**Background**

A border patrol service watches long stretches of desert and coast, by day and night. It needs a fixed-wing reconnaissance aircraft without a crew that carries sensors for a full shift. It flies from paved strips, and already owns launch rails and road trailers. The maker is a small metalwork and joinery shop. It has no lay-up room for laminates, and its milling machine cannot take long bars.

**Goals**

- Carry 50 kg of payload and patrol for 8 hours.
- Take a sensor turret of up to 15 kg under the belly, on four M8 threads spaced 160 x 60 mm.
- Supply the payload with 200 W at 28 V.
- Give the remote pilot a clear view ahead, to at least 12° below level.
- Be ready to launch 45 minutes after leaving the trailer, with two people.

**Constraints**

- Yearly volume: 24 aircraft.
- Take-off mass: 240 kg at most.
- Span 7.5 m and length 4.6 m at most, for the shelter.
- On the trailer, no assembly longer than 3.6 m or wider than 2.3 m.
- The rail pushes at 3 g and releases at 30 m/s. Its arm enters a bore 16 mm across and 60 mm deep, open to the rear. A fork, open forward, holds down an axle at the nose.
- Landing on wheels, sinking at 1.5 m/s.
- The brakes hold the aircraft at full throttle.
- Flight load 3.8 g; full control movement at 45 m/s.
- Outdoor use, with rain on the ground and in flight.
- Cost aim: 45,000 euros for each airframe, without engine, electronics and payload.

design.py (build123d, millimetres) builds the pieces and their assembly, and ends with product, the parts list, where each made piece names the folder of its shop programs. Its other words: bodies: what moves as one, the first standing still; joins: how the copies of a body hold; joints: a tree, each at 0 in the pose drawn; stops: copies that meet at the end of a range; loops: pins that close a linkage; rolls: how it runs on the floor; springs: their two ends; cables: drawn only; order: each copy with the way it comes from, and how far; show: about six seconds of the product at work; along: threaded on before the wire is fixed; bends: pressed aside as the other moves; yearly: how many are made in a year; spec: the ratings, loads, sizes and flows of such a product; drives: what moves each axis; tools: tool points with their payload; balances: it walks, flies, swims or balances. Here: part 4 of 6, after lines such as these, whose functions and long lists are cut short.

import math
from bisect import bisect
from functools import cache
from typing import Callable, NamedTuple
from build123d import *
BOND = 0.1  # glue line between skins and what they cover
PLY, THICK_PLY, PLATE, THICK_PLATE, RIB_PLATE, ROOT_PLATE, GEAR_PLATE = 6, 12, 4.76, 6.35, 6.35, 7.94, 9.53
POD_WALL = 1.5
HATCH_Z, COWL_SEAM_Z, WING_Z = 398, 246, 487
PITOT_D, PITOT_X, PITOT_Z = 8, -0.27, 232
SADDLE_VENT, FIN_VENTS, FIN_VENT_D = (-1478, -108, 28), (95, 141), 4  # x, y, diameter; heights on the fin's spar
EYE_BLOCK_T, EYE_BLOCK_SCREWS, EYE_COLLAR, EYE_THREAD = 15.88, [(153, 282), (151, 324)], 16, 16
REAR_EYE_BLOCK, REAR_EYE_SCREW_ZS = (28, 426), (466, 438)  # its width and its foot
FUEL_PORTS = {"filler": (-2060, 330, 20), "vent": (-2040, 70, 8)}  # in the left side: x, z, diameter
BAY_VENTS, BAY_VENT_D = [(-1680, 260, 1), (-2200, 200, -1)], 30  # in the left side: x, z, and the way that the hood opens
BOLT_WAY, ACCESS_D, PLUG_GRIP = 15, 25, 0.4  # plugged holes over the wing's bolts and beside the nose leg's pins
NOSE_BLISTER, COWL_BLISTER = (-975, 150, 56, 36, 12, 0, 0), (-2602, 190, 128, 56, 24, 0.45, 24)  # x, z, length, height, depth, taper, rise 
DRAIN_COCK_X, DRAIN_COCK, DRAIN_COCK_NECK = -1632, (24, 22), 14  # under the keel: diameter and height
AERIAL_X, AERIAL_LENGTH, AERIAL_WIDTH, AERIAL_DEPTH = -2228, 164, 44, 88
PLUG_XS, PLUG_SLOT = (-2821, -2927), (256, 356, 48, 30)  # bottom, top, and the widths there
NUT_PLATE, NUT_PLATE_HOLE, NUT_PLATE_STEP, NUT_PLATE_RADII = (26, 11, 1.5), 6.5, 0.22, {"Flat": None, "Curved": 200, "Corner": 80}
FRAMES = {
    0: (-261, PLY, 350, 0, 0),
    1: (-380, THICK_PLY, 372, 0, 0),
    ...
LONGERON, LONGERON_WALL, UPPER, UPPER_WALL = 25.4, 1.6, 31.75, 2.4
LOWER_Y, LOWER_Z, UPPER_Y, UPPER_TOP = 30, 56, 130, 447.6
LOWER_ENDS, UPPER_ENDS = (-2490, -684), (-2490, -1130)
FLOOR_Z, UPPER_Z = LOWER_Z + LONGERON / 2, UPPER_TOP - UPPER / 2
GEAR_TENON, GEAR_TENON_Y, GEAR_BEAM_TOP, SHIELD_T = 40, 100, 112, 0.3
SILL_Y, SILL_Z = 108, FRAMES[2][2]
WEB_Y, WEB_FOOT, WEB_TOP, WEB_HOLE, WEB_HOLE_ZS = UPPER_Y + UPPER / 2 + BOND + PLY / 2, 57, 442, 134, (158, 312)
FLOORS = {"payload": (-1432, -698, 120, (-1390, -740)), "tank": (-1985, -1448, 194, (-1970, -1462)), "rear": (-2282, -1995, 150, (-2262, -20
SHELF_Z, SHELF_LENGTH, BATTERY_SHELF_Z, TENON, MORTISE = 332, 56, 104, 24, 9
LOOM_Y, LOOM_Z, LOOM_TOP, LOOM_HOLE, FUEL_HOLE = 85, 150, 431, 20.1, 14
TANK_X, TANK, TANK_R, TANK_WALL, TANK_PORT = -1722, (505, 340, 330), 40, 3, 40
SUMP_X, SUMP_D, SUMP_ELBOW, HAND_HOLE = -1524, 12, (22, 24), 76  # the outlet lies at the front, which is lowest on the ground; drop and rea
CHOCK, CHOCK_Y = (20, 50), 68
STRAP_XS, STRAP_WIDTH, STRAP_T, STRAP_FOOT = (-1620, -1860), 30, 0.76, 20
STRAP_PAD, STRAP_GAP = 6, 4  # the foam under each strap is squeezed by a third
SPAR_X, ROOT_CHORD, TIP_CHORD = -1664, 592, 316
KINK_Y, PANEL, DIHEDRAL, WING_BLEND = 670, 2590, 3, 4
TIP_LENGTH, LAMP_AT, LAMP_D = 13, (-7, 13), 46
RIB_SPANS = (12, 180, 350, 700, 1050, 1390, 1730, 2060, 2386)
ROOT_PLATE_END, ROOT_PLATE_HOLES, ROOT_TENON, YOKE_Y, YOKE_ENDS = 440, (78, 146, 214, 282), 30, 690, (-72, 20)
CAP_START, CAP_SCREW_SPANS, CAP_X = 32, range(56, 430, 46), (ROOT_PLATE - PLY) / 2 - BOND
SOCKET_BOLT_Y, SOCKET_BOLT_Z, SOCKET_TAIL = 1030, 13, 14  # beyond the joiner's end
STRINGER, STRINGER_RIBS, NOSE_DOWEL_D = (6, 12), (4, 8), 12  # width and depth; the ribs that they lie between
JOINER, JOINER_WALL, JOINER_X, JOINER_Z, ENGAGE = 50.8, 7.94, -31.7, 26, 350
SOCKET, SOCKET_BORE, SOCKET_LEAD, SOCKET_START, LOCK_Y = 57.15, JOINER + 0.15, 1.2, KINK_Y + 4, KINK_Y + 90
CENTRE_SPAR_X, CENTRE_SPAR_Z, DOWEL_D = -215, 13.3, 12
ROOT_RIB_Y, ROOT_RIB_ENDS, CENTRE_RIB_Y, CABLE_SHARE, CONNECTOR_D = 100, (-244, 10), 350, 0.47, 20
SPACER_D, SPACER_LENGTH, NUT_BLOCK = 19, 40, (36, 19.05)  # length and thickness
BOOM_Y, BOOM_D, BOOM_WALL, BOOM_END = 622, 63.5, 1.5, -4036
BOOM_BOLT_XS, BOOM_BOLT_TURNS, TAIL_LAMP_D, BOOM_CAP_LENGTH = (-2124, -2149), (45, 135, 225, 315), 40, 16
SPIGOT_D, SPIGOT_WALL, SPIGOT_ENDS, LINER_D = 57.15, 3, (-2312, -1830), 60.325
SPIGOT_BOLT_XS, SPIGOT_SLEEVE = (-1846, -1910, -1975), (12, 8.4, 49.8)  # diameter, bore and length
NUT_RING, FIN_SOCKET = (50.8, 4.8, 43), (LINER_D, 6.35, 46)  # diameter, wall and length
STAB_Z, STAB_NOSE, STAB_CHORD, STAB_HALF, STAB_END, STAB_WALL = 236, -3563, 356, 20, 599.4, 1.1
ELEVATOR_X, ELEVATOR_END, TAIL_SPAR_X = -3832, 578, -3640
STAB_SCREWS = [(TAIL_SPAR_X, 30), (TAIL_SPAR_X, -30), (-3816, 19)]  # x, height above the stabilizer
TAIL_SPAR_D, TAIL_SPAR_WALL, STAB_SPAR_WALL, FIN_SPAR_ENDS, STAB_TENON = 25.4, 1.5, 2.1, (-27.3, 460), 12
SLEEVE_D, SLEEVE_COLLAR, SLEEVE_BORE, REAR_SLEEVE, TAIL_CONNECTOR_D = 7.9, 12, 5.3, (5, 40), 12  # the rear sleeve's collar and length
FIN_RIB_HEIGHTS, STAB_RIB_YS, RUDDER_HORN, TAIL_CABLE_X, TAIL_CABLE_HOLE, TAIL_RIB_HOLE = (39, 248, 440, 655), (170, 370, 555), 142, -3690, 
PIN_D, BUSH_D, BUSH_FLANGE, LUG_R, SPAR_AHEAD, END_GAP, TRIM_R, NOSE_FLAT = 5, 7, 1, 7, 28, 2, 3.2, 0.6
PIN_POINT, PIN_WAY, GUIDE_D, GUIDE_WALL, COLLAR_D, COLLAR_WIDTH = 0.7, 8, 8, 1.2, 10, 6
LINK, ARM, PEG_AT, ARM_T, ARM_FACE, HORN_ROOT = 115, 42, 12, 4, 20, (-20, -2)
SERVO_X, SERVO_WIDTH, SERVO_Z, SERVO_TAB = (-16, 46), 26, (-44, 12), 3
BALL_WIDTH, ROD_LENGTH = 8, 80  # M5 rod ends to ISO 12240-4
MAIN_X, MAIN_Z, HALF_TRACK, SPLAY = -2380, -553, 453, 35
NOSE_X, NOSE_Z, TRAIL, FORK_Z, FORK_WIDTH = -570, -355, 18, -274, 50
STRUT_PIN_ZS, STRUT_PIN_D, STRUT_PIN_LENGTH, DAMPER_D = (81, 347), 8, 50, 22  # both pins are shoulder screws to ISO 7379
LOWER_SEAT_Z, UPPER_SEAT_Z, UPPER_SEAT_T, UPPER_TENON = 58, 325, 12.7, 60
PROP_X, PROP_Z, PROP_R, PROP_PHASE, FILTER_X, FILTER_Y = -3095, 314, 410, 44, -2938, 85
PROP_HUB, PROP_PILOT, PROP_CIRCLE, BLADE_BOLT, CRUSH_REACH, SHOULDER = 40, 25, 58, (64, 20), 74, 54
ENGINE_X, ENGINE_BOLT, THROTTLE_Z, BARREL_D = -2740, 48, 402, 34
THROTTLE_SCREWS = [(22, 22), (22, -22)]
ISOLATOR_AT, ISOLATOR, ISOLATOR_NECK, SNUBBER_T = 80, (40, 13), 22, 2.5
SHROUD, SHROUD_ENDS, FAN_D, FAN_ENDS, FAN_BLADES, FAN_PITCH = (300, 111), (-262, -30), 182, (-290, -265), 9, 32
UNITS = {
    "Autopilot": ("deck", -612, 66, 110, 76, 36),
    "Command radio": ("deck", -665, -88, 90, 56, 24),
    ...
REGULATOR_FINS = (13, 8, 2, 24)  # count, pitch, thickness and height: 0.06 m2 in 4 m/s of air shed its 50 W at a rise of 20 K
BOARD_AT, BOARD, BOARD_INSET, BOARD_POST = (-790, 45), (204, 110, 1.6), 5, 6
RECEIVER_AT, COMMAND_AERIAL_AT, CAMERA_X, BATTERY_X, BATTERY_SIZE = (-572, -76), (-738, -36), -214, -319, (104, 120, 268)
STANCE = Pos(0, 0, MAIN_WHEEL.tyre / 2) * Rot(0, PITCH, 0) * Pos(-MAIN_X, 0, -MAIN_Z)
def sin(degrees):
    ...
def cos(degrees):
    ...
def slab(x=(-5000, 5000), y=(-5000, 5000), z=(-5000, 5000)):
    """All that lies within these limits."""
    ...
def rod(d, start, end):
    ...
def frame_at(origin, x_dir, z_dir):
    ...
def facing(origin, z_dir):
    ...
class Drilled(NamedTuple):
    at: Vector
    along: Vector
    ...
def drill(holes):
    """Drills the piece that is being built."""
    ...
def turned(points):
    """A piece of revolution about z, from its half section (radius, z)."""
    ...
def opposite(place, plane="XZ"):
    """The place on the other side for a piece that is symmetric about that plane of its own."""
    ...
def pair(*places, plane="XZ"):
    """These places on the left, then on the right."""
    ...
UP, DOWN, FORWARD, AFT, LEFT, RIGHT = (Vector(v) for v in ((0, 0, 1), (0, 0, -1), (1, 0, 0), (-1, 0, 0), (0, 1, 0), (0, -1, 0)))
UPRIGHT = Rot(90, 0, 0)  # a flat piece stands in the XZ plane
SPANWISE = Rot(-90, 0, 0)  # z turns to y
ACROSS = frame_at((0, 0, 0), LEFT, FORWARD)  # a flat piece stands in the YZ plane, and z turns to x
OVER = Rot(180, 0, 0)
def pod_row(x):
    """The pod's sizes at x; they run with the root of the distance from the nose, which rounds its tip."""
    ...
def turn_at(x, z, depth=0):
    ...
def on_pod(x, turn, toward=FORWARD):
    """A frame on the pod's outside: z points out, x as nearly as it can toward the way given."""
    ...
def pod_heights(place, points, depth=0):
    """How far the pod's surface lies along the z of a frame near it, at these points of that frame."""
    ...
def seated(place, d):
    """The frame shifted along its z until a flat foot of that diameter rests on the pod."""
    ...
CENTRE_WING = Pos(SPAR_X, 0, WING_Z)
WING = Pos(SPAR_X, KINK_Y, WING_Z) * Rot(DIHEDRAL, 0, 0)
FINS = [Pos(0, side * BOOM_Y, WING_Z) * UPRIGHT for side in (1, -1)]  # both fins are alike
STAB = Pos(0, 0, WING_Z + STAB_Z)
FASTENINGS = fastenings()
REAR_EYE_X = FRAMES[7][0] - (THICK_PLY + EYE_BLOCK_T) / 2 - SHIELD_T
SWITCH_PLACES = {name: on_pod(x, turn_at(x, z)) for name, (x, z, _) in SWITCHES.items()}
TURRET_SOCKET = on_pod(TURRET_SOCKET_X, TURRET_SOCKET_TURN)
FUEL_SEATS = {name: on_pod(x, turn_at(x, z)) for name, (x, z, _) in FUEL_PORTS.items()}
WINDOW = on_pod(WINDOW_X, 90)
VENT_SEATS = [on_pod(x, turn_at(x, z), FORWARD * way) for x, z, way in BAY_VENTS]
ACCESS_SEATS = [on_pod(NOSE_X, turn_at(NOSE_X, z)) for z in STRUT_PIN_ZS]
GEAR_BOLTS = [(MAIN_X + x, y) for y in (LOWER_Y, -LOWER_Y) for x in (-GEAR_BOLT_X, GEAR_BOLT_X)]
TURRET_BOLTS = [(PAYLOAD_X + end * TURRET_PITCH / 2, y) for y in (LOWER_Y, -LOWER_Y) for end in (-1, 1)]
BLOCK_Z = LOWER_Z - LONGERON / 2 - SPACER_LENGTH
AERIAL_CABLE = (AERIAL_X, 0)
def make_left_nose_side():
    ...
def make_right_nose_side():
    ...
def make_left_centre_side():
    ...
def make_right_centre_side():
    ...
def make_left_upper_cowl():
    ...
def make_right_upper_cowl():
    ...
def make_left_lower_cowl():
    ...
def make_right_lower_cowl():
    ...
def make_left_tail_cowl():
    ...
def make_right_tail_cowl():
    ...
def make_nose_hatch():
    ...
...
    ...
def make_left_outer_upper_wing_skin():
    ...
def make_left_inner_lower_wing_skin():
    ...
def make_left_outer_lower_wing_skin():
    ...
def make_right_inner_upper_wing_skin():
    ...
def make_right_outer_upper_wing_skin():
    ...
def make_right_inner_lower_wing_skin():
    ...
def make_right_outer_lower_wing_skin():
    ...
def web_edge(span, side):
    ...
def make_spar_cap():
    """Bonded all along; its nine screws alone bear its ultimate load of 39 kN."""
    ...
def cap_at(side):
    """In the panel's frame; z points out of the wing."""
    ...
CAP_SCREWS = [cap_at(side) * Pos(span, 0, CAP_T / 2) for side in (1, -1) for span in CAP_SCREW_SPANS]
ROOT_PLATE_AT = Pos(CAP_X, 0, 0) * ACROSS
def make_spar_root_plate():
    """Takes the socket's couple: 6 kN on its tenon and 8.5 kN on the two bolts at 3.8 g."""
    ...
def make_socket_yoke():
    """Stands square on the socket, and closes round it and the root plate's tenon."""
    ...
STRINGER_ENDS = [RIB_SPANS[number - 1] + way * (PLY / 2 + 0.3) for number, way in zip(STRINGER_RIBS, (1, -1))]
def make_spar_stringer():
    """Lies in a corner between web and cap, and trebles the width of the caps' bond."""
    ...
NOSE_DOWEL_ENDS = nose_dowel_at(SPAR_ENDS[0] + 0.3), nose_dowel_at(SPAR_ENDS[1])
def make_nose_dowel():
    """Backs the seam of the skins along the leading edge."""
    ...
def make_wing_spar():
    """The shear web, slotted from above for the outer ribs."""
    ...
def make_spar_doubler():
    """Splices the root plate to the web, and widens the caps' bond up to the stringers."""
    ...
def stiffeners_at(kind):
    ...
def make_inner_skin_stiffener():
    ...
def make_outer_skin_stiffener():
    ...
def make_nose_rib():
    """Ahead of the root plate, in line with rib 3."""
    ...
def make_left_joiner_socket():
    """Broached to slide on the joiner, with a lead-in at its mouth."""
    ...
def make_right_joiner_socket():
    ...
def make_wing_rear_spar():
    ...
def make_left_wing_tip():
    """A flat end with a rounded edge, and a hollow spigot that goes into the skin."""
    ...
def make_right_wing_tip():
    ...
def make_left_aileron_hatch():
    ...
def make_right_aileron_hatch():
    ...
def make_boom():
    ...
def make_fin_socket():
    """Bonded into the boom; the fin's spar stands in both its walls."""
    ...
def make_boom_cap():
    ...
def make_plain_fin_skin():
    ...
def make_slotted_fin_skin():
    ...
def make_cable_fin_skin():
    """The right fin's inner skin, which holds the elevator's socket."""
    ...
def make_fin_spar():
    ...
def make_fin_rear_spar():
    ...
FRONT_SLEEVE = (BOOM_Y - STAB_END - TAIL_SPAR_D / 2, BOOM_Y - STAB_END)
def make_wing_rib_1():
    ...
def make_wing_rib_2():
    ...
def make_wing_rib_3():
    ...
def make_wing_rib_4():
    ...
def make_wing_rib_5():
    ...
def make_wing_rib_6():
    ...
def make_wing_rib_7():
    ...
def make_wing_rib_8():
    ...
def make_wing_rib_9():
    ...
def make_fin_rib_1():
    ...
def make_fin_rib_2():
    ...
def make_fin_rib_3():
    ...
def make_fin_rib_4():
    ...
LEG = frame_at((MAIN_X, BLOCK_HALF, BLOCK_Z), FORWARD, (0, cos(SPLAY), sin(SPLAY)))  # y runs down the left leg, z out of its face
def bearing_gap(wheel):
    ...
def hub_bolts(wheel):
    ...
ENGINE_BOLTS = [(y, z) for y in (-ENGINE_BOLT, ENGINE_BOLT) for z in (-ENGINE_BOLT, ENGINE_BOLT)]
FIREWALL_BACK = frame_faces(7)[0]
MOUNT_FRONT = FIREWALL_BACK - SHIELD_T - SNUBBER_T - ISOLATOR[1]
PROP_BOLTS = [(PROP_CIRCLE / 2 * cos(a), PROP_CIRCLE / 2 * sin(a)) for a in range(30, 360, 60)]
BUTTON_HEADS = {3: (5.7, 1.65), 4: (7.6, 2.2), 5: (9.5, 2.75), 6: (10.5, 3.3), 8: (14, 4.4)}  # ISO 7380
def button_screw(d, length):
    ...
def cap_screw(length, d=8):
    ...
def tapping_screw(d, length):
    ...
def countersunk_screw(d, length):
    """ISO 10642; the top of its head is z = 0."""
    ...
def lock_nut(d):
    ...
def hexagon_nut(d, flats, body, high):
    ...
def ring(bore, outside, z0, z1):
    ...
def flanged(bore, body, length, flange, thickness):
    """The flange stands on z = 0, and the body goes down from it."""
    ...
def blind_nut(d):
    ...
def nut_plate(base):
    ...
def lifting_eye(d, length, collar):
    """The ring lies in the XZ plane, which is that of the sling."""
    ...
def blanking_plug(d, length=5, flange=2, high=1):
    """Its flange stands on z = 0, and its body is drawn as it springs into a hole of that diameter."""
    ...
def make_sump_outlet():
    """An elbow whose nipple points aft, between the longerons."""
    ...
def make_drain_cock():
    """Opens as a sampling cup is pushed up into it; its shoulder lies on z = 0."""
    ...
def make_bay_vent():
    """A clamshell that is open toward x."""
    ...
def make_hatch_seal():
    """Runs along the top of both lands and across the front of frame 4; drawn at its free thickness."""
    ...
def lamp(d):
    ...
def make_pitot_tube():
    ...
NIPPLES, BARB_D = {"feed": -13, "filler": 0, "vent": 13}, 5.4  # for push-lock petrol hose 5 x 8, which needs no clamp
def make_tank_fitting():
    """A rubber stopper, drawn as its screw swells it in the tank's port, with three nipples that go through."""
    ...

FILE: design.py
def fuel_port(name):
    """Lies almost flush in the skin; the hose goes on its inner end."""
    r = (FUEL_PORTS[name][2] - BOND) / 2
    return turned([(0, -24), (BARB_D / 2, -24), (BARB_D / 2, -12), (r, -12), (r, 0), (r + 3, 0), (r + 2, 1), (r / 2, 1), (r / 2, -4), (0, -4)])


def make_strap_pad():
    """Drawn at its free thickness, hanging from z = 0."""
    with BuildPart() as pad:
        Box(STRAP_WIDTH, TANK[1] - 2 * TANK_R, STRAP_PAD, align=(Align.CENTER, Align.CENTER, Align.MAX))
    return pad.part


def make_satellite_receiver():
    return turned([(0, 0), (25, 0), (25, 10), (18, 17), (0, 18)])


def make_cable_socket():
    return turned([(0, -14), (CONNECTOR_D / 2, -14), (CONNECTOR_D / 2, 0), (13, 0), (13, 2), (9, 2), (8, 0), (8, -8), (0, -8)])


PLUG_TAIL, TAIL_PLUG = 38, 14


def make_cable_plug():
    """Its insert floats, and finds the socket as the panel or boom slides home."""
    return turned([(0, -6), (7, -6), (7.9, -4), (7.9, 2.2), (CONNECTOR_D / 2, 2.2), (CONNECTOR_D / 2, 31), (5, PLUG_TAIL), (0, PLUG_TAIL)])


def make_elevator_socket():
    """Drawn, like its plug, from the stabilizer's end face; z points into the stabilizer."""
    r = (TAIL_CONNECTOR_D - BOND) / 2
    return turned([(0, -TAIL_PLUG), (r, -TAIL_PLUG), (r, -0.4), (4.5, -0.4), (4, -1.4), (4, -9), (0, -9)])


def make_elevator_plug():
    r = (TAIL_CONNECTOR_D - BOND) / 2
    return turned([(0, -8), (3.2, -8), (3.9, -6.5), (3.9, 0), (r, 0), (r, TAIL_PLUG - 4), (3, TAIL_PLUG), (0, TAIL_PLUG)])


def make_wing_dowel():
    return turned([(0, 0), (4.8, 0), (DOWEL_D / 2, 1.2), (DOWEL_D / 2, 48.8), (4.8, 50), (0, 50)])


def make_aerial():
    """A stub that hangs from its flange through the belly."""
    return turned([(0, -66), (2.5, -66), (3.5, -10), (4.9, -10), (4.9, 0), (8, 0), (8, 2), (4, 2), (4, 12), (0, 12)])


def make_command_aerial():
    return turned([(0, 0), (10, 0), (10, 14), (4, 20), (2.5, 150), (0, 150)])


def make_ignition_switch():
    with BuildPart() as switch:
        add([slab((-6.5, 6.5), (-4, 4), (-10, 0)), slab((-5, 5), (-0.4, 0.4), (-15, -10)), rod(6, (0, 0, 0), (0, 0, 8)), rod(3, (0, 0, 7), (1.3, 0, 17))])
    return switch.part


STOP_STUDS = {"battery": (9, -8), "battery out": (9, 8), "generator": (-9, -8), "generator out": (-9, 8)}


def make_stop_switch():
    """One pole for the battery, one for the generator."""
    with BuildPart() as switch:
        add([slab((-17, 17), (-16, 16), (-32, -3)), rod(16, (0, 0, -3), (0, 0, 0)), rod(12, (0, 0, 0), (0, 0, 10)), rod(5, (0, 0, 9), (2.5, 0, 24))])
        add([rod(5, (x, y, -32), (x, y, -40)) for x, y in STOP_STUDS.values()])
    return switch.part


def unit(name):
    """A box of equipment on a foot plate, with a keyed socket on its inboard side."""
    _, _, y, length, width, height = UNITS[name]
    side = -1 if y > 0 else 1
    with BuildPart() as box:
        Box(length, width, height, align=(Align.CENTER, Align.CENTER, Align.MIN))
        fillet(box.edges().filter_by(Axis.Z), 5)
        add([slab((-length / 2 - 14, length / 2 + 14), (-width / 2, width / 2), (0, 3)), rod(14, (0, 0, height - 10), (0, side * (width / 2 + 8), height - 10))])
        drill([Drilled(Vector(u, v, 3), DOWN, CLEAR, 4) for u, v in unit_screws(name)])
    return box.part


def make_generator_regulator():
    count, pitch, thickness, high = REGULATOR_FINS
    *_, length, _, height = UNITS["Generator regulator"]
    with BuildPart() as regulator:
        add(unit("Generator regulator"))
        with Locations((0, 0, height + high / 2)), GridLocations(0, pitch, 1, count):
            Box(length, thickness, high)
    return regulator.part


def make_battery():
    """Stands in the nose, and lifts out through the hatch; its socket is on top."""
    with BuildPart() as battery:
        Box(*BATTERY_SIZE, align=(Align.CENTER, Align.CENTER, Align.MIN))
        fillet(battery.edges().filter_by(Axis.Z), 5)
        add([slab((-28, 28), (-BATTERY_SIZE[1] / 2 - 14, BATTERY_SIZE[1] / 2 + 14), (0, 3)), rod(14, (0, 30, 0), (0, 30, BATTERY_SIZE[2] + 8))])
        drill([Drilled(Vector(u, v, 3), DOWN, CLEAR, 4) for u, v in BATTERY_SCREWS])
    return battery.part


def make_camera():
    with BuildPart() as camera:
        add([slab((-30, 30), (-21, 21), (0, 42)), slab((-16, 0), (-35, 35), (0, 3)), rod(28, (30, 0, 21), (50, 0, 21)), rod(22, (50, 0, 21), (62, 0, 21))])
        drill([Drilled(Vector(u, v, 3), DOWN, CLEAR, 4) for u, v in CAMERA_SCREWS])
    return camera.part


# The engine's parts are drawn about the point where its shaft meets the mounting face.
THROTTLE_PAD = THROTTLE_Z - 18 - PROP_Z
CYLINDER_XS = [x - ENGINE_X for x in PLUG_XS]
INTAKE_X, ENGINE_NOSE, FLANGE_X = FILTER_X - ENGINE_X, -312, PROP_X + PROP_HUB / 2 + THICK_PLATE - ENGINE_X


@cache
def make_engine():
    with BuildPart() as engine:
        add([slab((-18, 0), (-60, 60), (-60, 60)), rod(124, (-18, 0, 0), (-226, 0, 0)), Solid.make_cone(62, 30, 26, Plane((-226, 0, 0), z_dir=AFT)), rod(60, (-226, 0, 0), (ENGINE_NOSE, 0, 0))])
        for side in (1, -1):
            for x in CYLINDER_XS:
                add([rod(70, (x, side * 30, 0), (x, side * 146, 0)), rod(12, (x, side * 140, 0), (x, side * 168, 0)), rod(30, (x, side * FILTER_Y, 0), (x, side * FILTER_Y, -56))])
                add([rod(98, (x, side * y, 0), (x, side * (y + 3), 0)) for y in (66, 104, 113, 122, 131, 140)])
            add([rod(BARREL_D, (INTAKE_X, side * FILTER_Y, 0), (INTAKE_X, side * FILTER_Y, 66)), rod(22, (INTAKE_X, side * FILTER_Y, 40), (CYLINDER_XS[0], side * FILTER_Y, 40))])
        add(slab((INTAKE_X + 10, INTAKE_X + 34), (-32, 32), (0, THROTTLE_PAD)))
        drill([Drilled(Vector(INTAKE_X + x, y, THROTTLE_PAD), DOWN, 6, 16) for x, y in THROTTLE_SCREWS])
        drill([Drilled(Vector(0, y, z), AFT, 8, 16) for y, z in ENGINE_BOLTS] + [Drilled(Vector(ENGINE_NOSE, 0, 0), FORWARD, 30.1, 60)])
    return engine.part


def make_crankshaft():
    with BuildPart() as shaft:
        add([rod(30, (ENGINE_NOSE + 59.8, 0, 0), (FLANGE_X, 0, 0)), rod(80, (FLANGE_X + 14, 0, 0), (FLANGE_X, 0, 0)), rod(40, (ENGINE_NOSE - 0.2, 0, 0), (FLANGE_X, 0, 0)), rod(PROP_PILOT, (FLANGE_X, 0, 0), (FLANGE_X - 22, 0, 0))])
        drill([Drilled(Vector(FLANGE_X, y, z), FORWARD, 8, 15) for y, z in PROP_BOLTS])
    return shaft.part


def make_cooling_shroud():
    """Open at the front, so that all the air which the fan draws has passed between the cylinders' fins: 0.25 m3/s at 6500 rpm."""
    (width, height), (rear, front) = SHROUD, SHROUD_ENDS
    with BuildPart() as shroud:
        for wall, mode in ((0, Mode.ADD), (1, Mode.SUBTRACT)):
            with BuildSketch(Plane.YZ.offset(rear + wall)):
                RectangleRounded(width - 2 * wall, height - 2 * wall, 8 - wall)
            extrude(amount=front - rear, mode=mode)
            add(rod(FAN_D + 6 - 2 * wall, (rear + 28 - wall, 0, 0), (FAN_ENDS[0] - 2 - wall, 0, 0)), mode=mode)
        add(make_engine(), mode=Mode.SUBTRACT)
        add([slab((INTAKE_X + 8, INTAKE_X + 36), (-34, 34), (0, height)), *(rod(30, (x, -width, 0), (x, width, 0)) for x in CYLINDER_XS)], mode=Mode.SUBTRACT)
    return shroud.part


def make_cooling_fan():
    """Keyed to the propeller's flange, and of the same hand as the propeller: it blows out through the cowl's open tail."""
    rear, front = FAN_ENDS
    with BuildPart() as fan:
        blade = Pos((rear + front) / 2, 0, FAN_D / 4 + 15) * Rot(0, 0, -FAN_PITCH) * slab((-1, 1), (-21, 21), (19 - FAN_D / 4 - 4, FAN_D / 4 - 15))
        add([rod(74, (front, 0, 0), (FLANGE_X + 14, 0, 0)), *(Rot(360 * k / FAN_BLADES, 0, 0) * blade for k in range(FAN_BLADES))])
        add(rod(FAN_D, (front, 0, 0), (FLANGE_X, 0, 0)), mode=Mode.INTERSECT)
        add(rod(63, (0, 0, 0), (FLANGE_X, 0, 0)), mode=Mode.SUBTRACT)
    return fan.part


def make_generator():
    return turned([(0, 0), (47, 0), (47, 12), (43, 14), (43, 54), (36, 62), (0, 62)])


def make_silencer():
    with BuildPart() as silencer:
        add(rod(60, (-36, 0, -102), (-226, 0, -102)))
        fillet(silencer.edges().filter_by(GeomType.CIRCLE), 12)
        add([rod(26, (x, 0, -56), (x, 0, -102)) for x in CYLINDER_XS] + [rod(20, (-220, 0, -88), (-316, 0, -80))])
        add(rod(17, (-268, 0, -84), (-328, 0, -79)), mode=Mode.SUBTRACT)
    return silencer.part


def make_silencer_shield():
    """A polished trough on two saddles keeps the silencer's heat off the cowl; from its end wall a sleeve runs on round the tail."""
    tail = lambda x: (x, 0, -88 - (x + 220) / 12)
    with BuildPart() as shield:
        add(rod(72, (-36, 0, -102), (-231.5, 0, -102)))
        for front, rear in ((-30, -58), (-62, -204), (-208, -231)):
            add(rod(71, (front, 0, -102), (rear, 0, -102)), mode=Mode.SUBTRACT)
        add([rod(60, (0, 0, -102), (-230, 0, -102)), slab(z=(-90, 0))], mode=Mode.SUBTRACT)
        add(rod(32, tail(-229), tail(-316)))
        for front, rear in ((-220, -306), (-310, -320)):  # between these a saddle sits on the tail
            add(rod(31, tail(front), tail(rear)), mode=Mode.SUBTRACT)
        add(rod(20, tail(-220), tail(-320)), mode=Mode.SUBTRACT)
    return shield.part


def make_plug_cap():
    """Drawn about the plug's tip; z points out of the cylinder, y down."""
    with BuildPart() as cap:
        add([rod(26, (0, 0, -18), (0, 0, 12)), rod(15, (0, 0, 2), (0, 36, 2))])
        add(rod(11.6, (0, 0, -19), (0, 0, 0)), mode=Mode.SUBTRACT)
    return cap.part


def make_throttle_body():
    """Two barrels with the actuator between them; the throttle shaft is the y axis."""
    with BuildPart() as body:
        add([rod(46, (0, side * FILTER_Y, -32), (0, side * FILTER_Y, 26)) for side in (1, -1)])
        add([rod(18, (0, -FILTER_Y - 28, 0), (0, FILTER_Y + 28, 0)), slab((-20, 34), (-32, 32), (-18, 20))])
        add([rod(BARREL_D, (0, side * FILTER_Y, -33), (0, side * FILTER_Y, 27)) for side in (1, -1)], mode=Mode.SUBTRACT)
        add(rod(6.1, (0, -FILTER_Y - 24, 0), (0, FILTER_Y + 24, 0)), mode=Mode.SUBTRACT)
        drill([Drilled(Vector(x, y, 20), DOWN, 6.6, 40) for x, y in THROTTLE_SCREWS])
    return body.part


def make_throttle_shaft():
    with BuildPart() as shaft:
        add([rod(6, (0, -FILTER_Y - 23.8, 0), (0, FILTER_Y + 23.8, 0)), *(rod(BARREL_D - 1, (0, side * FILTER_Y, -0.6), (0, side * FILTER_Y, 0.6)) for side in (1, -1))])
    return shaft.part


def make_air_filter():
    """Screws into its barrel, whose top is z = 0."""
    neck = BARREL_D / 2
    return turned([(neck - 2, -8), (neck, -8), (neck, 0), (neck + 3, 0), (neck + 3, 33), (29, 35), (30, 58), (32, 58), (32, 64), (28, 67), (0, 67), (0, 58), (neck - 2, 58)])


def make_isolator():
    """Half of a mount: a cushion round a steel sleeve, with a neck that enters the plate from z = 0."""
    r, high, neck = ISOLATOR[0] / 2, ISOLATOR[1], ISOLATOR_NECK / 2 + 0.2
    return turned([(4.2, -PLATE / 2), (neck, -PLATE / 2), (neck, 0), (r, 0), (r, high - 4), (r - 2, high), (4.2, high)])


# ================================================================================================ places
# name: surface, the part that it is hinged to, and whether it is the mirror image of that
CONTROLS = {
    "left flap": (FLAP, WING, False),
    "right flap": (FLAP, WING, True),
    "left aileron": (AILERON, WING, False),
    "right aileron": (AILERON, WING, True),
    "left rudder": (RUDDER, FINS[0], False),
    "right rudder": (RUDDER, FINS[1], False),
    "elevator": (ELEVATOR, STAB, False),
}
FLAPS, AILERONS, RUDDERS, LINKED = list(CONTROLS)[:2], list(CONTROLS)[2:4], list(CONTROLS)[4:6], list(CONTROLS)[2:]


def on_hinges(names, places, plane="XZ"):
    """Places that are given in each surface's hinge frame."""
    found = []
    for name in names:
        surface, part, mirror_image = CONTROLS[name]
        found += [opposite(part * surface.line * p, plane) if mirror_image else part * surface.line * p for p in places(surface)]
    return found


def hung(surface):
    return Rot(0, -surface.tilt, 0)


def skins_at(names):
    return on_hinges(names, lambda s: [hung(s)], "XY")


def rib_stations(surface, number):
    """A rib and its twin; on a linked surface the horn stands for the middle rib."""
    return (surface.ribs()[number], surface.twins()[number])[number == 1 and surface.horn is not None :]


def ribs_at(names, *numbers):
    return on_hinges(names, lambda s: [hung(s) * Pos(0, y, 0) * UPRIGHT for k in numbers for y in rib_stations(s, k)], "XY")


def servo_plates_at(names):
    return on_hinges(names, lambda s: [Pos(s.servo().position) * Pos(0, SERVO_TAB + PLATE / 2 if s is FLAP else -PLATE / 2, 0) * UPRIGHT], "XY")


def pins_at(names):
    """A flap's pin goes in from the wing's root, the others from their outer ends."""
    return on_hinges(names, lambda s: [facing((0, s.ends[0] + 0.5, 0), LEFT) if s is FLAP else facing((0, s.ends[1] - 0.5, 0), RIGHT)])


def guides_at(names, *numbers):
    return on_hinges(names, lambda s: [Pos(0, s.guides()[k][0], 0) * SPANWISE for k in numbers])


def horns_at(names):
    return on_hinges(names, lambda s: [hung(s) * Pos(0, s.horn - PLATE / 2, 0) * UPRIGHT], "XY")


def lugs_at(names, *numbers):
    return on_hinges(names, lambda s: [Pos(0, s.lugs()[k][0], 0) * UPRIGHT for k in numbers], "XY")


def laid(start, end):
    """The frame of a strip between two points of a surface's chord plane."""
    way = Vector(end) - Vector(start)
    return frame_at(start, way.cross(UP), way)


def nose_strips_at(names, *numbers):
    return on_hinges(names, lambda s: [hung(s) * laid(*((s.radius(y), y, 0) for y in nose_strip_ends(s, k))) for k in numbers])


def edge_strips_at(names):
    return on_hinges(names, lambda s: [hung(s) * laid(*((-s.chord(y), y, 0) for y in (s.ends[0] + 0.3, s.ends[1])))])


def spar_at(surface):
    return surface.line * Pos(SPAR_AHEAD + PLY / 2, 0, 0) * ACROSS


def stringer_at(side, face):
    """Under the upper (1) or over the lower (-1) cap, ahead of the web (1) or behind it (-1)."""
    start, end = (Vector(face * (PLY / 2 + BOND + STRINGER[0] / 2), span, web_edge(span, side) - side * STRINGER[1] / 2) for span in STRINGER_ENDS)
    return WING * frame_at(start, FORWARD, end - start)


def rib_at(number):
    return pair(WING * Pos(0, RIB_SPANS[number - 1], 0) * UPRIGHT, plane="XY")


def on_fins(*places):
    return [fin * p for fin in FINS for p in places]


def on_booms(*places):
    return [Pos(0, side * BOOM_Y, WING_Z) * p for side in (1, -1) for p in places]


def on_wheels(wheels, *places):
    return [wheel * p for wheel in wheels for p in places]


def bearings_at(wheels, wheel):
    return on_wheels(wheels, *(turn * Pos(0, 0, bearing_gap(wheel) / 2) for turn in (Location(), OVER)))


def tubes_at(wheels, wheel, play=0):
    return on_wheels(wheels, Pos(0, 0, (play - bearing_gap(wheel)) / 2))


def behind_axle(wheels, wheel, z=0):
    """On the back of the bracket or fork."""
    return on_wheels(wheels, OVER * Pos(0, 0, wheel.stand_off + GEAR_PLATE + z))


def hub_bolts_at(wheels, wheel, turn, z=0):
    return on_wheels(wheels, *(turn * Pos(x, y, wheel.web + z) for x, y in hub_bolts(wheel)))


def on_isolators(x, way):
    return [facing((x, y, PROP_Z + z), way) for y, z in ISOLATORS]


def seated_inside(place, d):
    """The frame shifted until a flat foot of that diameter rests on the inside of the pod."""
    return place * Pos(0, 0, min(pod_heights(place, [(d / 2 * cos(a), d / 2 * sin(a)) for a in range(0, 360, 45)], POD_WALL)))


def nut_plate_at(fastening):
    length, width, _ = NUT_PLATE
    points = [(u * length / 4, v * width / 2) for u in range(-2, 3) for v in (-1, 0, 1)]
    radius = NUT_PLATE_RADII[fastening.base()]
    sags = [u * u / 2 / radius if radius else (u > 0) * NUT_PLATE_STEP / 2 for u, _ in points]
    room = [h + sag for h, sag in zip(pod_heights(fastening.place, points, BACKING_DEPTHS[1] if fastening.backing() else POD_WALL), sags)]
    on_edges = not radius and not fastening.backing() and room[1] - min(room) > 1.5 * BOND  # a flat base stands on its edges in a curve
    glue = 0 if on_edges else BOND if fastening.backing() == "hatch land" and fastening.place.position.X < NOSE_X else BOND / 3
    return fastening.place * Pos(0, 0, min(room) - glue)


def nut_plates(base):
    return copies(nut_plate(base), [nut_plate_at(f) for f in FASTENINGS if f.base() == base])


def unit_at(name):
    carrier, x, y, *_ = UNITS[name]
    walls = {"firewall": FIREWALL_BACK - SHIELD_T, "frame 5": frame_faces(5)[0]}
    return frame_at((walls[carrier], y, x), UP, AFT) if carrier in walls else Pos(x, y, DECK_TOP if carrier == "deck" else FLOOR_TOP)


FLOOR_TOP, DECK_TOP = FLOOR_Z + PLY, SILL_Z + 2 * PLY
STRUT = Pos(NOSE_X, 0, 0)
STRUT_PINS = [STRUT * Pos(0, STRUT_PIN_LENGTH / 2, z) * SPANWISE for z in STRUT_PIN_ZS]
STEERING_SERVO = Pos(NOSE_X + LINK, 0, UPPER_SEAT_Z) * OVER
SERVOS = on_hinges(LINKED + FLAPS, lambda s: [s.servo()]) + [STEERING_SERVO]
# A link's frame lies in its rear ball: x runs to the servo's ball, z along the screws toward their heads.
LINKS = on_hinges(LINKED, lambda s: [Pos(0, s.horn + BALL_WIDTH / 2, -ARM) * SPANWISE]) + [Pos(NOSE_X, side * ARM, UPPER_SEAT_Z - ARM_FACE - BALL_WIDTH / 2) * OVER for side in (1, -1)]
BALLS = [link * end for link in LINKS for end in (Location(), Pos(LINK, 0, 0) * Rot(0, 0, 180))]
HEAD_BALLS = (11, 13)  # counted from 1: these two are screwed into the steering head, the others are bolted through a horn or an arm
BOLTED_BALLS = [n for n in range(1, len(BALLS) + 1) if n not in HEAD_BALLS]
LEGS = pair(LEG, plane="YZ")
MAIN_WHEELS = pair(Pos(MAIN_X, HALF_TRACK, MAIN_Z) * SPANWISE)
NOSE_WHEELS = [Pos(NOSE_X - TRAIL, 0, NOSE_Z) * UPRIGHT]
ENGINE = Pos(ENGINE_X, 0, PROP_Z)
SHAFT_TURN = Rot(90 - PROP_PHASE, 0, 0)
PROPELLER = Pos(PROP_X, 0, PROP_Z) * SHAFT_TURN * ACROSS
THROTTLE = Pos(FILTER_X, 0, THROTTLE_Z)
TANK_AT = Pos(TANK_X, 0, FLOOR_TOP + TANK[2] / 2)
TANK_FITTING = TANK_AT * frame_at(tank_holes()[0].at, UP, AFT)
SUMP, KEEL_COCK = Pos(SUMP_X, 0, FLOOR_TOP), Pos(DRAIN_COCK_X, 0, pod_row(DRAIN_COCK_X)[1])
AERIAL = Pos(*AERIAL_CABLE, pod_row(AERIAL_X)[1] + BACKING_DEPTHS[1] + 0.35)
POWER_BOARD = Pos(*BOARD_AT, DECK_TOP + BOARD_POST)
IGNITION_SWITCH, STOP_SWITCH = seated_inside(SWITCH_PLACES["ignition"], 13), seated_inside(SWITCH_PLACES["stop"], 16)
COMMAND_AERIAL, TURRET_SEAT = Pos(*COMMAND_AERIAL_AT, DECK_TOP), seated(TURRET_SOCKET, 26)
EYE_SCREWS = [facing((frame_faces(3)[0], side * y, z), AFT) for side in (1, -1) for y, z in EYE_BLOCK_SCREWS]
REAR_EYE_SCREWS = [facing((frame_faces(7)[1], 0, z), FORWARD) for z in REAR_EYE_SCREW_ZS]
COLLARS = on_hinges(CONTROLS, lambda s: [hung(s) * Pos(0, s.ends[1] - PLY - COLLAR_WIDTH / 2, 0)])
BOOM_SCREWS = on_booms(*(facing(Vector(x, 0, 0) + way * BOOM_D / 2, way) for way in (Vector(0, cos(a), sin(a)) for a in BOOM_BOLT_TURNS) for x in BOOM_BOLT_XS))
SPIGOT_BOLTS = pair(*(Pos(x, BOOM_Y, WING_Z) * SPANWISE for x in SPIGOT_BOLT_XS))
ELEVATOR_CONNECTOR = STAB * Pos(TAIL_CABLE_X, -STAB_END, 0) * SPANWISE
SNUBBER_X = MOUNT_FRONT - PLATE - ISOLATOR[1]
CHOCK_X = TANK[0] / 2 - TANK_R + math.sqrt(TANK_R**2 - (TANK_R - THICK_PLY) ** 2) + BOND + CHOCK[0] / 2
CAMERA, BATTERY = Pos(CAMERA_X, 0, SHELF_Z + PLY), Pos(BATTERY_X, 0, BATTERY_SHELF_Z + PLY)
FUEL_FITTINGS = {name: seated(place, FUEL_PORTS[name][2] + 6) for name, place in FUEL_SEATS.items()}
# What is screwed down on floors, deck and shelf, and where each of its screws enters them
FIREWALL_UNITS = [name for name, (carrier, *_) in UNITS.items() if carrier == "firewall"]
FIREWALL_FEET = [unit_at(name) * Pos(u, v) for name in FIREWALL_UNITS for u, v in unit_screws(name)]
FEET = [(name, unit_at(name) * Pos(u, v)) for name in UNITS if name not in FIREWALL_UNITS for u, v in unit_screws(name)]
FEET += [("Camera", CAMERA * Pos(u, v)) for u, v in CAMERA_SCREWS] + [("Battery", BATTERY * Pos(u, v)) for u, v in BATTERY_SCREWS]
FEET += [("Strap", Pos(x, y, FLOOR_TOP)) for x, y in STRAP_SCREWS]
CONNECTORS = pair(CENTRE_WING * Pos(CABLE_AT[0], BOOM_RIB_YS[1] + RIB_PLATE / 2, CABLE_AT[1]) * SPANWISE) + on_booms(facing((SPIGOT_ENDS[0], 0, 0), AFT))
RIB_GROMMETS = pair(*(CENTRE_WING * facing((CABLE_AT[0], y - RIB_PLATE / 2, CABLE_AT[1]), RIGHT) for y in (ROOT_RIB_Y, BOOM_RIB_YS[0])))
FIREWALL_GROMMETS = [facing((FIREWALL_BACK - SHIELD_T, side * LOOM_Y, LOOM_Z), AFT) for side in (1, -1)]
HATCH_SEATS = on_hinges(LINKED, lambda s: [seat * Pos(0, 0, -BOND) for seat in s.hatch_seats()])
WING_BOLT_SEATS = [Pos(SPAR_X + x, y, UPPER_TOP) for x, y in WING_BOLTS]
SOCKET_AT = CENTRE_WING * Pos(JOINER_X, SOCKET_START, JOINER_Z) * SPANWISE
SOCKET_BOLTS = pair(*(CENTRE_WING * facing((JOINER_X + SOCKET / 2, SOCKET_BOLT_Y, JOINER_Z + side * SOCKET_BOLT_Z), AFT) for side in (1, -1)))
TIP_LAMPS = pair(WING * Pos(LAMP_AT[0], PANEL + TIP_LENGTH, LAMP_AT[1]) * SPANWISE)
TAIL_LAMPS = on_booms(facing((BOOM_END - BOOM_CAP_LENGTH, 0, 0), AFT))
STAB_SLEEVES = [STAB * Pos(x, STAB_END, up) * SPANWISE for x, up in STAB_SCREWS]
STAB_HEADS = [sleeve * Pos(0, 0, 2 * FRONT_SLEEVE[1]) for sleeve in STAB_SLEEVES[:2]]


def blister_at(x, z, *sizes):
    place = on_pod(x, turn_at(x, z)) * Rot(0, 0, sizes[-1])
    return pair(place * Pos(0, 0, 0.1 + max(pod_heights(place, [(u, 0) for u in (-25, 0, 25)]))))


def copies(piece, places):
    return [STANCE * place * piece for place in places]


HERE = [Location()]

if __name__ == "__main__":
    assembly = Compound(children=[
        *copies(make_left_nose_side(), HERE),  # Left nose side
        *copies(make_right_nose_side(), HERE),  # Right nose side
        *copies(make_left_centre_side(), HERE),  # Left centre side
        *copies(make_right_centre_side(), HERE),  # Right centre side
        *copies(make_left_upper_cowl(), HERE),  # Left upper cowl
        *copies(make_right_upper_cowl(), HERE),  # Right upper cowl
        *copies(make_left_lower_cowl(), HERE),  # Left lower cowl
        *copies(make_right_lower_cowl(), HERE),  # Right lower cowl
        *copies(make_left_tail_cowl(), HERE),  # Left tail cowl
        *copies(make_right_tail_cowl(), HERE),  # Right tail cowl
        *copies(make_nose_hatch(), HERE),  # Nose hatch
        *copies(make_rear_deck(), HERE),  # Rear deck
        *copies(make_front_keel_strip(), HERE),  # Front keel strip
        *copies(make_middle_keel_strip(), HERE),  # Middle keel strip
        *copies(make_rear_keel_strip(), HERE),  # Rear keel strip
        *copies(make_left_hatch_land(), HERE),  # Left hatch land
        *copies(make_right_hatch_land(), HERE),  # Right hatch land
        *copies(make_left_cowl_strip(), HERE),  # Left cowl strip
        *copies(make_right_cowl_strip(), HERE),  # Right cowl strip
        *copies(make_hatch_seal(), HERE),  # Hatch seal
        *copies(blanking_plug(ACCESS_D), [seated(seat, ACCESS_D + 4) for seat in ACCESS_SEATS]),  # Access plug
        *copies(blanking_plug(BOLT_WAY), [seated(seat, BOLT_WAY + 4) for seat in BOLT_WAYS]),  # Bolt way plug
        *copies(blanking_plug(SADDLE_VENT[2], 6, 1.5), [seated(BREATHER_SEAT, SADDLE_VENT[2] + 3)]),  # Breather
        *copies(make_bay_vent(), [seated(seat, BAY_VENT_D + 8) for seat in VENT_SEATS]),  # Bay vent
        *nut_plates("Flat"),  # Flat nut plate
        *nut_plates("Curved"),  # Curved nut plate
        *nut_plates("Corner"),  # Corner nut plate
        *copies(button_screw(4, 8), [seated(f.place * Pos(NUT_PLATE_HOLE, 0, 0), BUTTON_HEADS[4][0]) for f in FASTENINGS]),  # Cover screw
        *copies(make_nose_window(), [WINDOW]),  # Nose window
        *copies(make_nose_blister(), blister_at(*NOSE_BLISTER)),  # Nose blister
        *copies(make_cowl_blister(), blister_at(*COWL_BLISTER)),  # Cowl blister
        *copies(make_aerial_fairing(), HERE),  # Aerial fairing
        *copies(make_aerial(), [AERIAL]),  # Aerial
        *copies(make_command_aerial(), [COMMAND_AERIAL]),  # Command aerial
        *copies(make_pitot_tube(), [Pos(PITOT_X, 0, PITOT_Z) * ACROSS]),  # Pitot tube
        *copies(lifting_eye(8, EYE_THREAD, EYE_COLLAR), [REAR_EYE_SEAT]),  # Lifting eye
        *copies(lifting_eye(8, EYE_THREAD, EYE_COLLAR), pair(SIDE_EYE_SEAT * Rot(0, 0, 90))),  # Side lifting eye
        *copies(make_eye_block(), pair(EYE_BLOCK, plane="XY")),  # Eye block
        *copies(ring(6.4, 12, 0, 1.6), EYE_SCREWS),  # Eye block washer
        *copies(button_screw(6, 25), [p * Pos(0, 0, 1.6) for p in EYE_SCREWS]),  # Eye block screw with thread lock
        *copies(make_rear_eye_block(), [Pos(REAR_EYE_X, 0, 0) * ACROSS]),  # Rear eye block
        *copies(ring(8.4, 16, 0, 1.6), REAR_EYE_SCREWS),  # Rear eye washer

        *copies(button_screw(8, 30), [p * Pos(0, 0, 1.6) for p in REAR_EYE_SCREWS]),  # Rear eye screw with thread lock
        *copies(make_stop_switch(), [STOP_SWITCH]),  # Stop switch
        *copies(hexagon_nut(12, 18, 6, 6), [SWITCH_PLACES["stop"]]),  # Stop switch nut
        *copies(make_ignition_switch(), [IGNITION_SWITCH]),  # Ignition switch
        *copies(hexagon_nut(6, 10, 3, 3), [SWITCH_PLACES["ignition"]]),  # Ignition switch nut
        *copies(fuel_port("filler"), [FUEL_FITTINGS["filler"]]),  # Filler coupling
        *copies(fuel_port("vent"), [FUEL_FITTINGS["vent"]]),  # Tank vent
        *copies(make_nose_frame(), [Pos(FRAMES[0][0], 0, 0) * ACROSS]),  # Nose frame
        *copies(make_frame_1(), [Pos(FRAMES[1][0], 0, 0) * ACROSS]),  # Frame 1
        *copies(make_frame_2(), [Pos(FRAMES[2][0], 0, 0) * ACROSS]),  # Frame 2
        *copies(make_frame_3(), [Pos(FRAMES[3][0], 0, 0) * ACROSS]),  # Frame 3
        *copies(make_frame_4(), [Pos(FRAMES[4][0], 0, 0) * ACROSS]),  # Frame 4
        *copies(make_frame_5(), [Pos(FRAMES[5][0], 0, 0) * ACROSS]),  # Frame 5
        *copies(make_frame_6(), [Pos(FRAMES[6][0], 0, 0) * ACROSS]),  # Frame 6
        *copies(make_firewall(), [Pos(FRAMES[7][0], 0, 0) * ACROSS]),  # Firewall
        *copies(make_fire_shield(), [Pos(FIREWALL_BACK - SHIELD_T / 2, 0, 0) * ACROSS]),  # Fire shield
        *copies(make_vapour_shield(), [Pos(frame_faces(4)[0] - SHIELD_T / 2, 0, 0) * ACROSS]),  # Vapour shield
        *copies(flanged(16, LOOM_HOLE + 0.4, RIB_PLATE, 26, 1.5), RIB_GROMMETS + FIREWALL_GROMMETS[:1]),  # Loom grommet
        *copies(flanged(8.2, FUEL_HOLE + 0.4, RIB_PLATE, 20, 1.5), FIREWALL_GROMMETS[1:]),  # Hose grommet
        *copies(make_gear_plate(), [Pos(0, 0, FLOOR_Z + GEAR_PLATE / 2)]),  # Gear plate
        *copies(make_lower_longeron(), pair(Pos(LOWER_ENDS[0], LOWER_Y, LOWER_Z) * ACROSS, plane="YZ")),  # Lower longeron
        *copies(make_upper_longeron(), pair(Pos(UPPER_ENDS[0], UPPER_Y, UPPER_Z) * ACROSS, plane="YZ")),  # Upper longeron
        *copies(make_wing_nut_block(), [p * Pos(0, 0, -UPPER_WALL - NUT_BLOCK[1] / 2) for p in WING_BOLT_SEATS]),  # Wing nut block
        *copies(make_hatch_sill(), pair(Pos(0, 0, SILL_Z + PLY / 2), plane="XY")),  # Hatch sill
        *copies(make_payload_floor(), [Pos(0, 0, FLOOR_Z + PLY / 2)]),  # Payload floor
        *copies(make_bay_web(), pair(Pos(0, WEB_Y, 0) * UPRIGHT, plane="XY")),  # Bay web
        *copies(blind_nut(6), [Pos(x, y, FLOOR_Z) * OVER for x, y in TIE_DOWNS]),  # Tie-down nut
        *copies(ring(8, SPACER_D, 0, SPACER_LENGTH), [Pos(x, y, BLOCK_Z) for x, y in TURRET_BOLTS]),  # Turret post
        *copies(ring(8.4, 16, 0, 1.6), [Pos(x, y, FLOOR_TOP) for x, y in TURRET_BOLTS]),  # Turret post washer
        *copies(button_screw(8, 50), [Pos(x, y, FLOOR_TOP + 1.6) for x, y in TURRET_BOLTS]),  # Turret post screw with thread lock
        *copies(make_cable_socket(), [TURRET_SEAT]),  # Turret socket
        *copies(make_tank_floor(), [Pos(0, 0, FLOOR_Z + PLY / 2)]),  # Tank floor
        *copies(make_rear_floor(), [Pos(0, 0, FLOOR_Z + PLY / 2)]),  # Rear floor
        *copies(make_avionics_deck(), [Pos(0, 0, DECK_TOP - PLY / 2)]),  # Avionics deck
        *copies(make_camera_shelf(), [Pos(0, 0, SHELF_Z + PLY / 2)]),  # Camera shelf
        *copies(make_battery_shelf(), [Pos(0, 0, BATTERY_SHELF_Z + PLY / 2)]),  # Battery shelf
        *copies(tapping_screw(3.5, 13), [Pos(x, y, FLOOR_TOP) for name in FLOORS for x, y in floor_screws(name)]),  # Floor screw
        *copies(button_screw(4, 12), [Pos(x, y, DECK_TOP) for x, y in DECK_SCREWS]),  # Deck screw with thread lock
        *copies(make_fuel_tank(), [TANK_AT]),  # Fuel tank
        *copies(make_tank_chock(), pair(*(Pos(TANK_X + end * CHOCK_X, CHOCK_Y, FLOOR_TOP + THICK_PLY / 2) for end in (1, -1)))),  # Tank chock
        *copies(make_tank_fitting(), [TANK_FITTING]),  # Tank fitting
        *copies(make_sump_outlet(), [SUMP]),  # Sump outlet
        *copies(make_drain_cock(), [KEEL_COCK]),  # Drain cock
        *copies(blanking_plug(HAND_HOLE, 12, 5, 5), [TANK_AT * Pos(0, 0, TANK[2] / 2)]),  # Hand hole plug
        *copies(make_tank_strap(), [Pos(x, y, FLOOR_TOP) for x, y in STRAP_SCREWS if y < 0]),  # Tank strap
        *copies(make_strap_pad(), [Pos(x, 0, FLOOR_TOP + TANK[2] + STRAP_GAP) for x in STRAP_XS]),  # Strap pad
        *copies(make_battery(), [BATTERY]),  # Battery
        *copies(unit("Autopilot"), [unit_at("Autopilot")]),  # Autopilot
        *copies(unit("Command radio"), [unit_at("Command radio")]),  # Command radio
        *copies(unit("Video transmitter"), [unit_at("Video transmitter")]),  # Video transmitter
        *copies(unit("Engine controller"), [unit_at("Engine controller")]),  # Engine controller
        *copies(make_generator_regulator(), [unit_at("Generator regulator")]),  # Generator regulator
        *copies(unit("Fuel pump"), [unit_at("Fuel pump")]),  # Fuel pump
        *copies(unit("Fuel valve"), [unit_at("Fuel valve")]),  # Fuel valve
        *copies(button_screw(4, 16), [seat * Pos(0, 0, 3) for seat in FIREWALL_FEET]),  # Firewall screw with thread lock
        *copies(blind_nut(4), [seat * Pos(0, 0, -SHIELD_T - THICK_PLY) * OVER for seat in FIREWALL_FEET]),  # Firewall nut
        *copies(make_camera(), [CAMERA]),  # Camera
        *copies(button_screw(4, 10), [seat * Pos(0, 0, STRAP_T if name == "Strap" else 3) for name, seat in FEET]),  # Unit screw with thread lock
        *copies(blind_nut(4), [seat * Pos(0, 0, -PLY) * OVER for _, seat in FEET] + [Pos(x, y, SILL_Z) * OVER for x, y in DECK_SCREWS]),  # Blind nut
        *copies(make_satellite_receiver(), [Pos(*RECEIVER_AT, DECK_TOP)]),  # Satellite receiver
        *copies(make_power_board(), [POWER_BOARD]),  # Power board
        *copies(ring(3.2, 6, 0, BOARD_POST), [POWER_BOARD * Pos(u, v, -BOARD_POST) for u, v in BOARD_HOLES]),  # Board spacer
        *copies(button_screw(3, 16), [POWER_BOARD * Pos(u, v, BOARD[2]) for u, v in BOARD_HOLES]),  # Board screw with thread lock
        *copies(blind_nut(3), [POWER_BOARD * Pos(u, v, -BOARD_POST - PLY) * OVER for u, v in BOARD_HOLES]),  # Board nut
        *copies(make_upper_centre_skin(), [CENTRE_WING]),  # Upper centre skin
        *copies(make_lower_centre_skin(), [CENTRE_WING]),  # Lower centre skin
        *copies(make_wing_joiner(), [CENTRE_WING * Pos(JOINER_X, -KINK_Y - ENGAGE, JOINER_Z) * SPANWISE]),  # Wing joiner
        *copies(make_centre_rear_spar(), [CENTRE_WING * Pos(CENTRE_SPAR_X, -CENTRE_SPAR_END, CENTRE_SPAR_Z) * SPANWISE]),  # Centre rear spar
        *copies(make_longeron_sleeve(), [p * Pos(0, 0, -LONGERON_BORE / 2) for p in [Pos(x, y, LOWER_Z) for x, y in GEAR_BOLTS] + [CENTRE_WING * Pos(x, y, CENTRE_SPAR_Z) for x, y in WING_BOLTS[2:]] + [Pos(x, y, LOWER_Z) for x, y in TURRET_BOLTS]]),  # Longeron sleeve
        *copies(make_centre_nose_strip(), [CENTRE_WING * Pos(0, y, 0) * UPRIGHT for y in (CENTRE_NOSE_ENDS[1], -CENTRE_NOSE_ENDS[0])]),  # Centre nose strip
        *copies(make_centre_edge_strip(), [CENTRE_WING * Pos(0, y, 0) * UPRIGHT for y in (CENTRE_EDGE_ENDS[1], -CENTRE_EDGE_ENDS[0])]),  # Centre edge strip
        *copies(make_root_rib(), pair(CENTRE_WING * Pos(0, ROOT_RIB_Y, 0) * UPRIGHT, plane="XY")),  # Root rib
        *copies(make_centre_rib(), pair(CENTRE_WING * Pos(0, CENTRE_RIB_Y, 0) * UPRIGHT, plane="XY")),  # Centre rib
        *copies(make_boom_rib(), pair(*(CENTRE_WING * Pos(0, y, 0) * UPRIGHT for y in BOOM_RIB_YS), plane="XY")),  # Boom rib
        *copies(make_boom_spigot(), on_booms(Pos(SPIGOT_ENDS[0], 0, 0) * ACROSS)),  # Boom spigot
        *copies(make_spigot_sleeve(), [p * Pos(0, 0, -SPIGOT_SLEEVE[2] / 2) for p in SPIGOT_BOLTS]),  # Spigot sleeve
        *copies(cap_screw(80), [p * Pos(0, 0, SPIGOT_D / 2 + RIB_PLATE) for p in SPIGOT_BOLTS]),  # Spigot bolt
        *copies(lock_nut(8), [p * OVER * Pos(0, 0, SPIGOT_D / 2 + RIB_PLATE) for p in SPIGOT_BOLTS]),  # Spigot nut
        *copies(make_boom_nut_ring(), on_booms(Pos(NUT_RING_X, 0, 0) * ACROSS)),  # Boom nut ring
        *copies(make_boom_liner(), on_booms(Pos(SPIGOT_ENDS[0], 0, 0) * ACROSS)),  # Boom liner
        *copies(make_connector_disc(), on_booms(Pos(SPIGOT_ENDS[0] + THICK_PLY / 2, 0, 0) * ACROSS)),  # Connector disc
        *copies(make_plug_disc(), on_booms(Pos(SPIGOT_ENDS[0] - 2 * THICK_PLY, 0, 0) * ACROSS)),  # Plug disc
        *copies(make_cable_socket(), CONNECTORS),  # Cable socket
        *copies(make_cable_plug(), CONNECTORS),  # Cable plug
        *copies(make_bolt_spacer(), WING_BOLT_SEATS + [Pos(x, y, BLOCK_Z) for x, y in GEAR_BOLTS]),  # Bolt spacer
        *copies(cap_screw(110), [p * Pos(0, 0, SPACER_LENGTH + JOINER) for p in WING_BOLT_SEATS[:2]]),  # Front wing bolt with thread lock
        *copies(cap_screw(90), [p * Pos(0, 0, SPACER_LENGTH + LONGERON) for p in WING_BOLT_SEATS[2:]]),  # Rear wing bolt with thread lock
        *copies(make_left_inner_upper_wing_skin(), [WING]),  # Left inner upper wing skin
        *copies(make_left_outer_upper_wing_skin(), [WING]),  # Left outer upper wing skin
        *copies(make_left_inner_lower_wing_skin(), [WING]),  # Left inner lower wing skin
        *copies(make_left_outer_lower_wing_skin(), [WING]),  # Left outer lower wing skin
        *copies(make_right_inner_upper_wing_skin(), [opposite(WING)]),  # Right inner upper wing skin
        *copies(make_right_outer_upper_wing_skin(), [opposite(WING)]),  # Right outer upper wing skin
        *copies(make_right_inner_lower_wing_skin(), [opposite(WING)]),  # Right inner lower wing skin
        *copies(make_right_outer_lower_wing_skin(), [opposite(WING)]),  # Right outer lower wing skin
        *copies(make_wing_spar(), pair(WING * ACROSS, plane="XY")),  # Wing spar
        *copies(make_spar_cap(), pair(WING * cap_at(1), WING * cap_at(-1))),  # Spar cap
        *copies(make_spar_root_plate(), pair(WING * ROOT_PLATE_AT, plane="XY")),  # Spar root plate
        *copies(countersunk_screw(4, 12), pair(*(WING * p * Pos(0, 0, -0.02) for p in CAP_SCREWS))),  # Spar cap screw with thread lock
        *copies(make_socket_yoke(), pair(CENTRE_WING * Pos(0, YOKE_Y + ROOT_PLATE / 2, 0) * UPRIGHT, plane="XY")),  # Socket yoke
        *copies(button_screw(8, 25), [p * Pos(0, 0, SOCKET / 2 - SOCKET_BORE / 2) for p in SOCKET_BOLTS]),  # Socket bolt
        *copies(lock_nut(8), [p * Pos(0, 0, JOINER_X + SOCKET / 2 - CAP_X - ROOT_PLATE / 2) * OVER for p in SOCKET_BOLTS]),  # Socket nut
        *copies(make_inner_skin_stiffener(), pair(*(WING * p for p in stiffeners_at("inner")))),  # Inner skin stiffener
        *copies(make_outer_skin_stiffener(), pair(*(WING * p for p in stiffeners_at("outer")))),  # Outer skin stiffener
        *copies(make_nose_rib(), rib_at(3)),  # Nose rib
        *copies(make_spar_doubler(), pair(WING * Pos(-(PLY + THICK_PLY) / 2 - BOND, 0, 0) * ACROSS, plane="XY")),  # Spar doubler
        *copies(make_spar_stringer(), pair(*(stringer_at(side, face) for side in (1, -1) for face in (1, -1)))),  # Spar stringer
        *copies(make_nose_dowel(), pair(WING * facing(NOSE_DOWEL_ENDS[0], NOSE_DOWEL_ENDS[1] - NOSE_DOWEL_ENDS[0]))),  # Nose dowel
        *copies(make_wing_rear_spar(), pair(WING * spar_at(FLAP), plane="XY")),  # Wing rear spar
        *copies(make_wing_rib_1(), rib_at(1)),  # Wing rib 1
        *copies(make_wing_rib_2(), rib_at(2)),  # Wing rib 2
        *copies(make_wing_rib_3(), rib_at(3)),  # Wing rib 3
        *copies(make_wing_rib_4(), rib_at(4)),  # Wing rib 4
        *copies(make_wing_rib_5(), rib_at(5)),  # Wing rib 5
        *copies(make_wing_rib_6(), rib_at(6)),  # Wing rib 6
        *copies(make_wing_rib_7(), rib_at(7)),  # Wing rib 7
        *copies(make_wing_rib_8(), rib_at(8)),  # Wing rib 8
        *copies(make_wing_rib_9(), rib_at(9)),  # Wing rib 9
        *copies(make_left_joiner_socket(), [SOCKET_AT]),  # Left joiner socket
        *copies(make_right_joiner_socket(), [opposite(SOCKET_AT)]),  # Right joiner socket
        *copies(make_wing_dowel(), pair(CENTRE_WING * Pos(CENTRE_SPAR_X, BOOM_RIB_YS[1] - RIB_PLATE / 2, CENTRE_SPAR_Z) * SPANWISE)),  # Wing dowel
        *copies(cap_screw(12, 6), pair(CENTRE_WING * Pos(JOINER_X, LOCK_Y, JOINER_Z - SOCKET / 2) * OVER)),  # Wing lock screw with thread lock
        *copies(make_left_wing_tip(), [WING * Pos(0, PANEL, 0)]),  # Left wing tip
        *copies(make_right_wing_tip(), [opposite(WING * Pos(0, PANEL, 0))]),  # Right wing tip
        *copies(lamp(LAMP_D), TIP_LAMPS),  # Wing tip lamp
        *copies(make_left_aileron_hatch(), [WING]),  # Left aileron hatch
        *copies(make_right_aileron_hatch(), [opposite(WING)]),  # Right aileron hatch
        *copies(make_rudder_hatch(), FINS),  # Rudder hatch
        *copies(make_elevator_hatch(), [STAB]),  # Elevator hatch
        *copies(nut_plate("Flat"), HATCH_SEATS),  # Hatch nut plate
        *copies(button_screw(4, 8), on_hinges(LINKED, Surface.hatch_screws)),  # Hatch screw
        *copies(make_boom(), on_booms(Pos(BOOM_END, 0, 0) * ACROSS)),  # Boom
        *copies(button_screw(6, 12), BOOM_SCREWS),  # Boom screw with thread lock
        *copies(make_fin_socket(), on_booms(Pos(TAIL_SPAR_X - FIN_SOCKET[2] / 2, 0, 0) * ACROSS)),  # Fin socket
        *copies(flanged(11.5, TAIL_CABLE_HOLE + 0.4, 4, 17, 1.5), on_booms(Pos(TAIL_CABLE_X, 0, BOOM_D / 2))),  # Boom grommet
        *copies(make_boom_cap(), on_booms(facing((BOOM_END, 0, 0), AFT))),  # Boom cap
        *copies(lamp(TAIL_LAMP_D), TAIL_LAMPS),  # Tail lamp
        *copies(make_plain_fin_skin(), FINS),  # Plain fin skin
        *copies(make_slotted_fin_skin(), FINS[:1]),  # Slotted fin skin
        *copies(make_cable_fin_skin(), FINS[1:]),  # Cable fin skin
        *copies(make_fin_spar(), on_fins(Pos(TAIL_SPAR_X, FIN_SPAR_ENDS[0], 0) * SPANWISE)),  # Fin spar
        *copies(make_fin_rear_spar(), on_fins(spar_at(RUDDER))),  # Fin rear spar
        *copies(make_fin_rib_1(), on_fins(Pos(0, FIN_RIB_HEIGHTS[0], 0) * UPRIGHT)),  # Fin rib 1
        *copies(make_fin_rib_2(), on_fins(Pos(0, FIN_RIB_HEIGHTS[1], 0) * UPRIGHT)),  # Fin rib 2
        *copies(make_fin_rib_3(), on_fins(Pos(0, FIN_RIB_HEIGHTS[2], 0) * UPRIGHT)),  # Fin rib 3
        *copies(make_fin_rib_4(), on_fins(Pos(0, FIN_RIB_HEIGHTS[3], 0) * UPRIGHT)),  # Fin rib 4
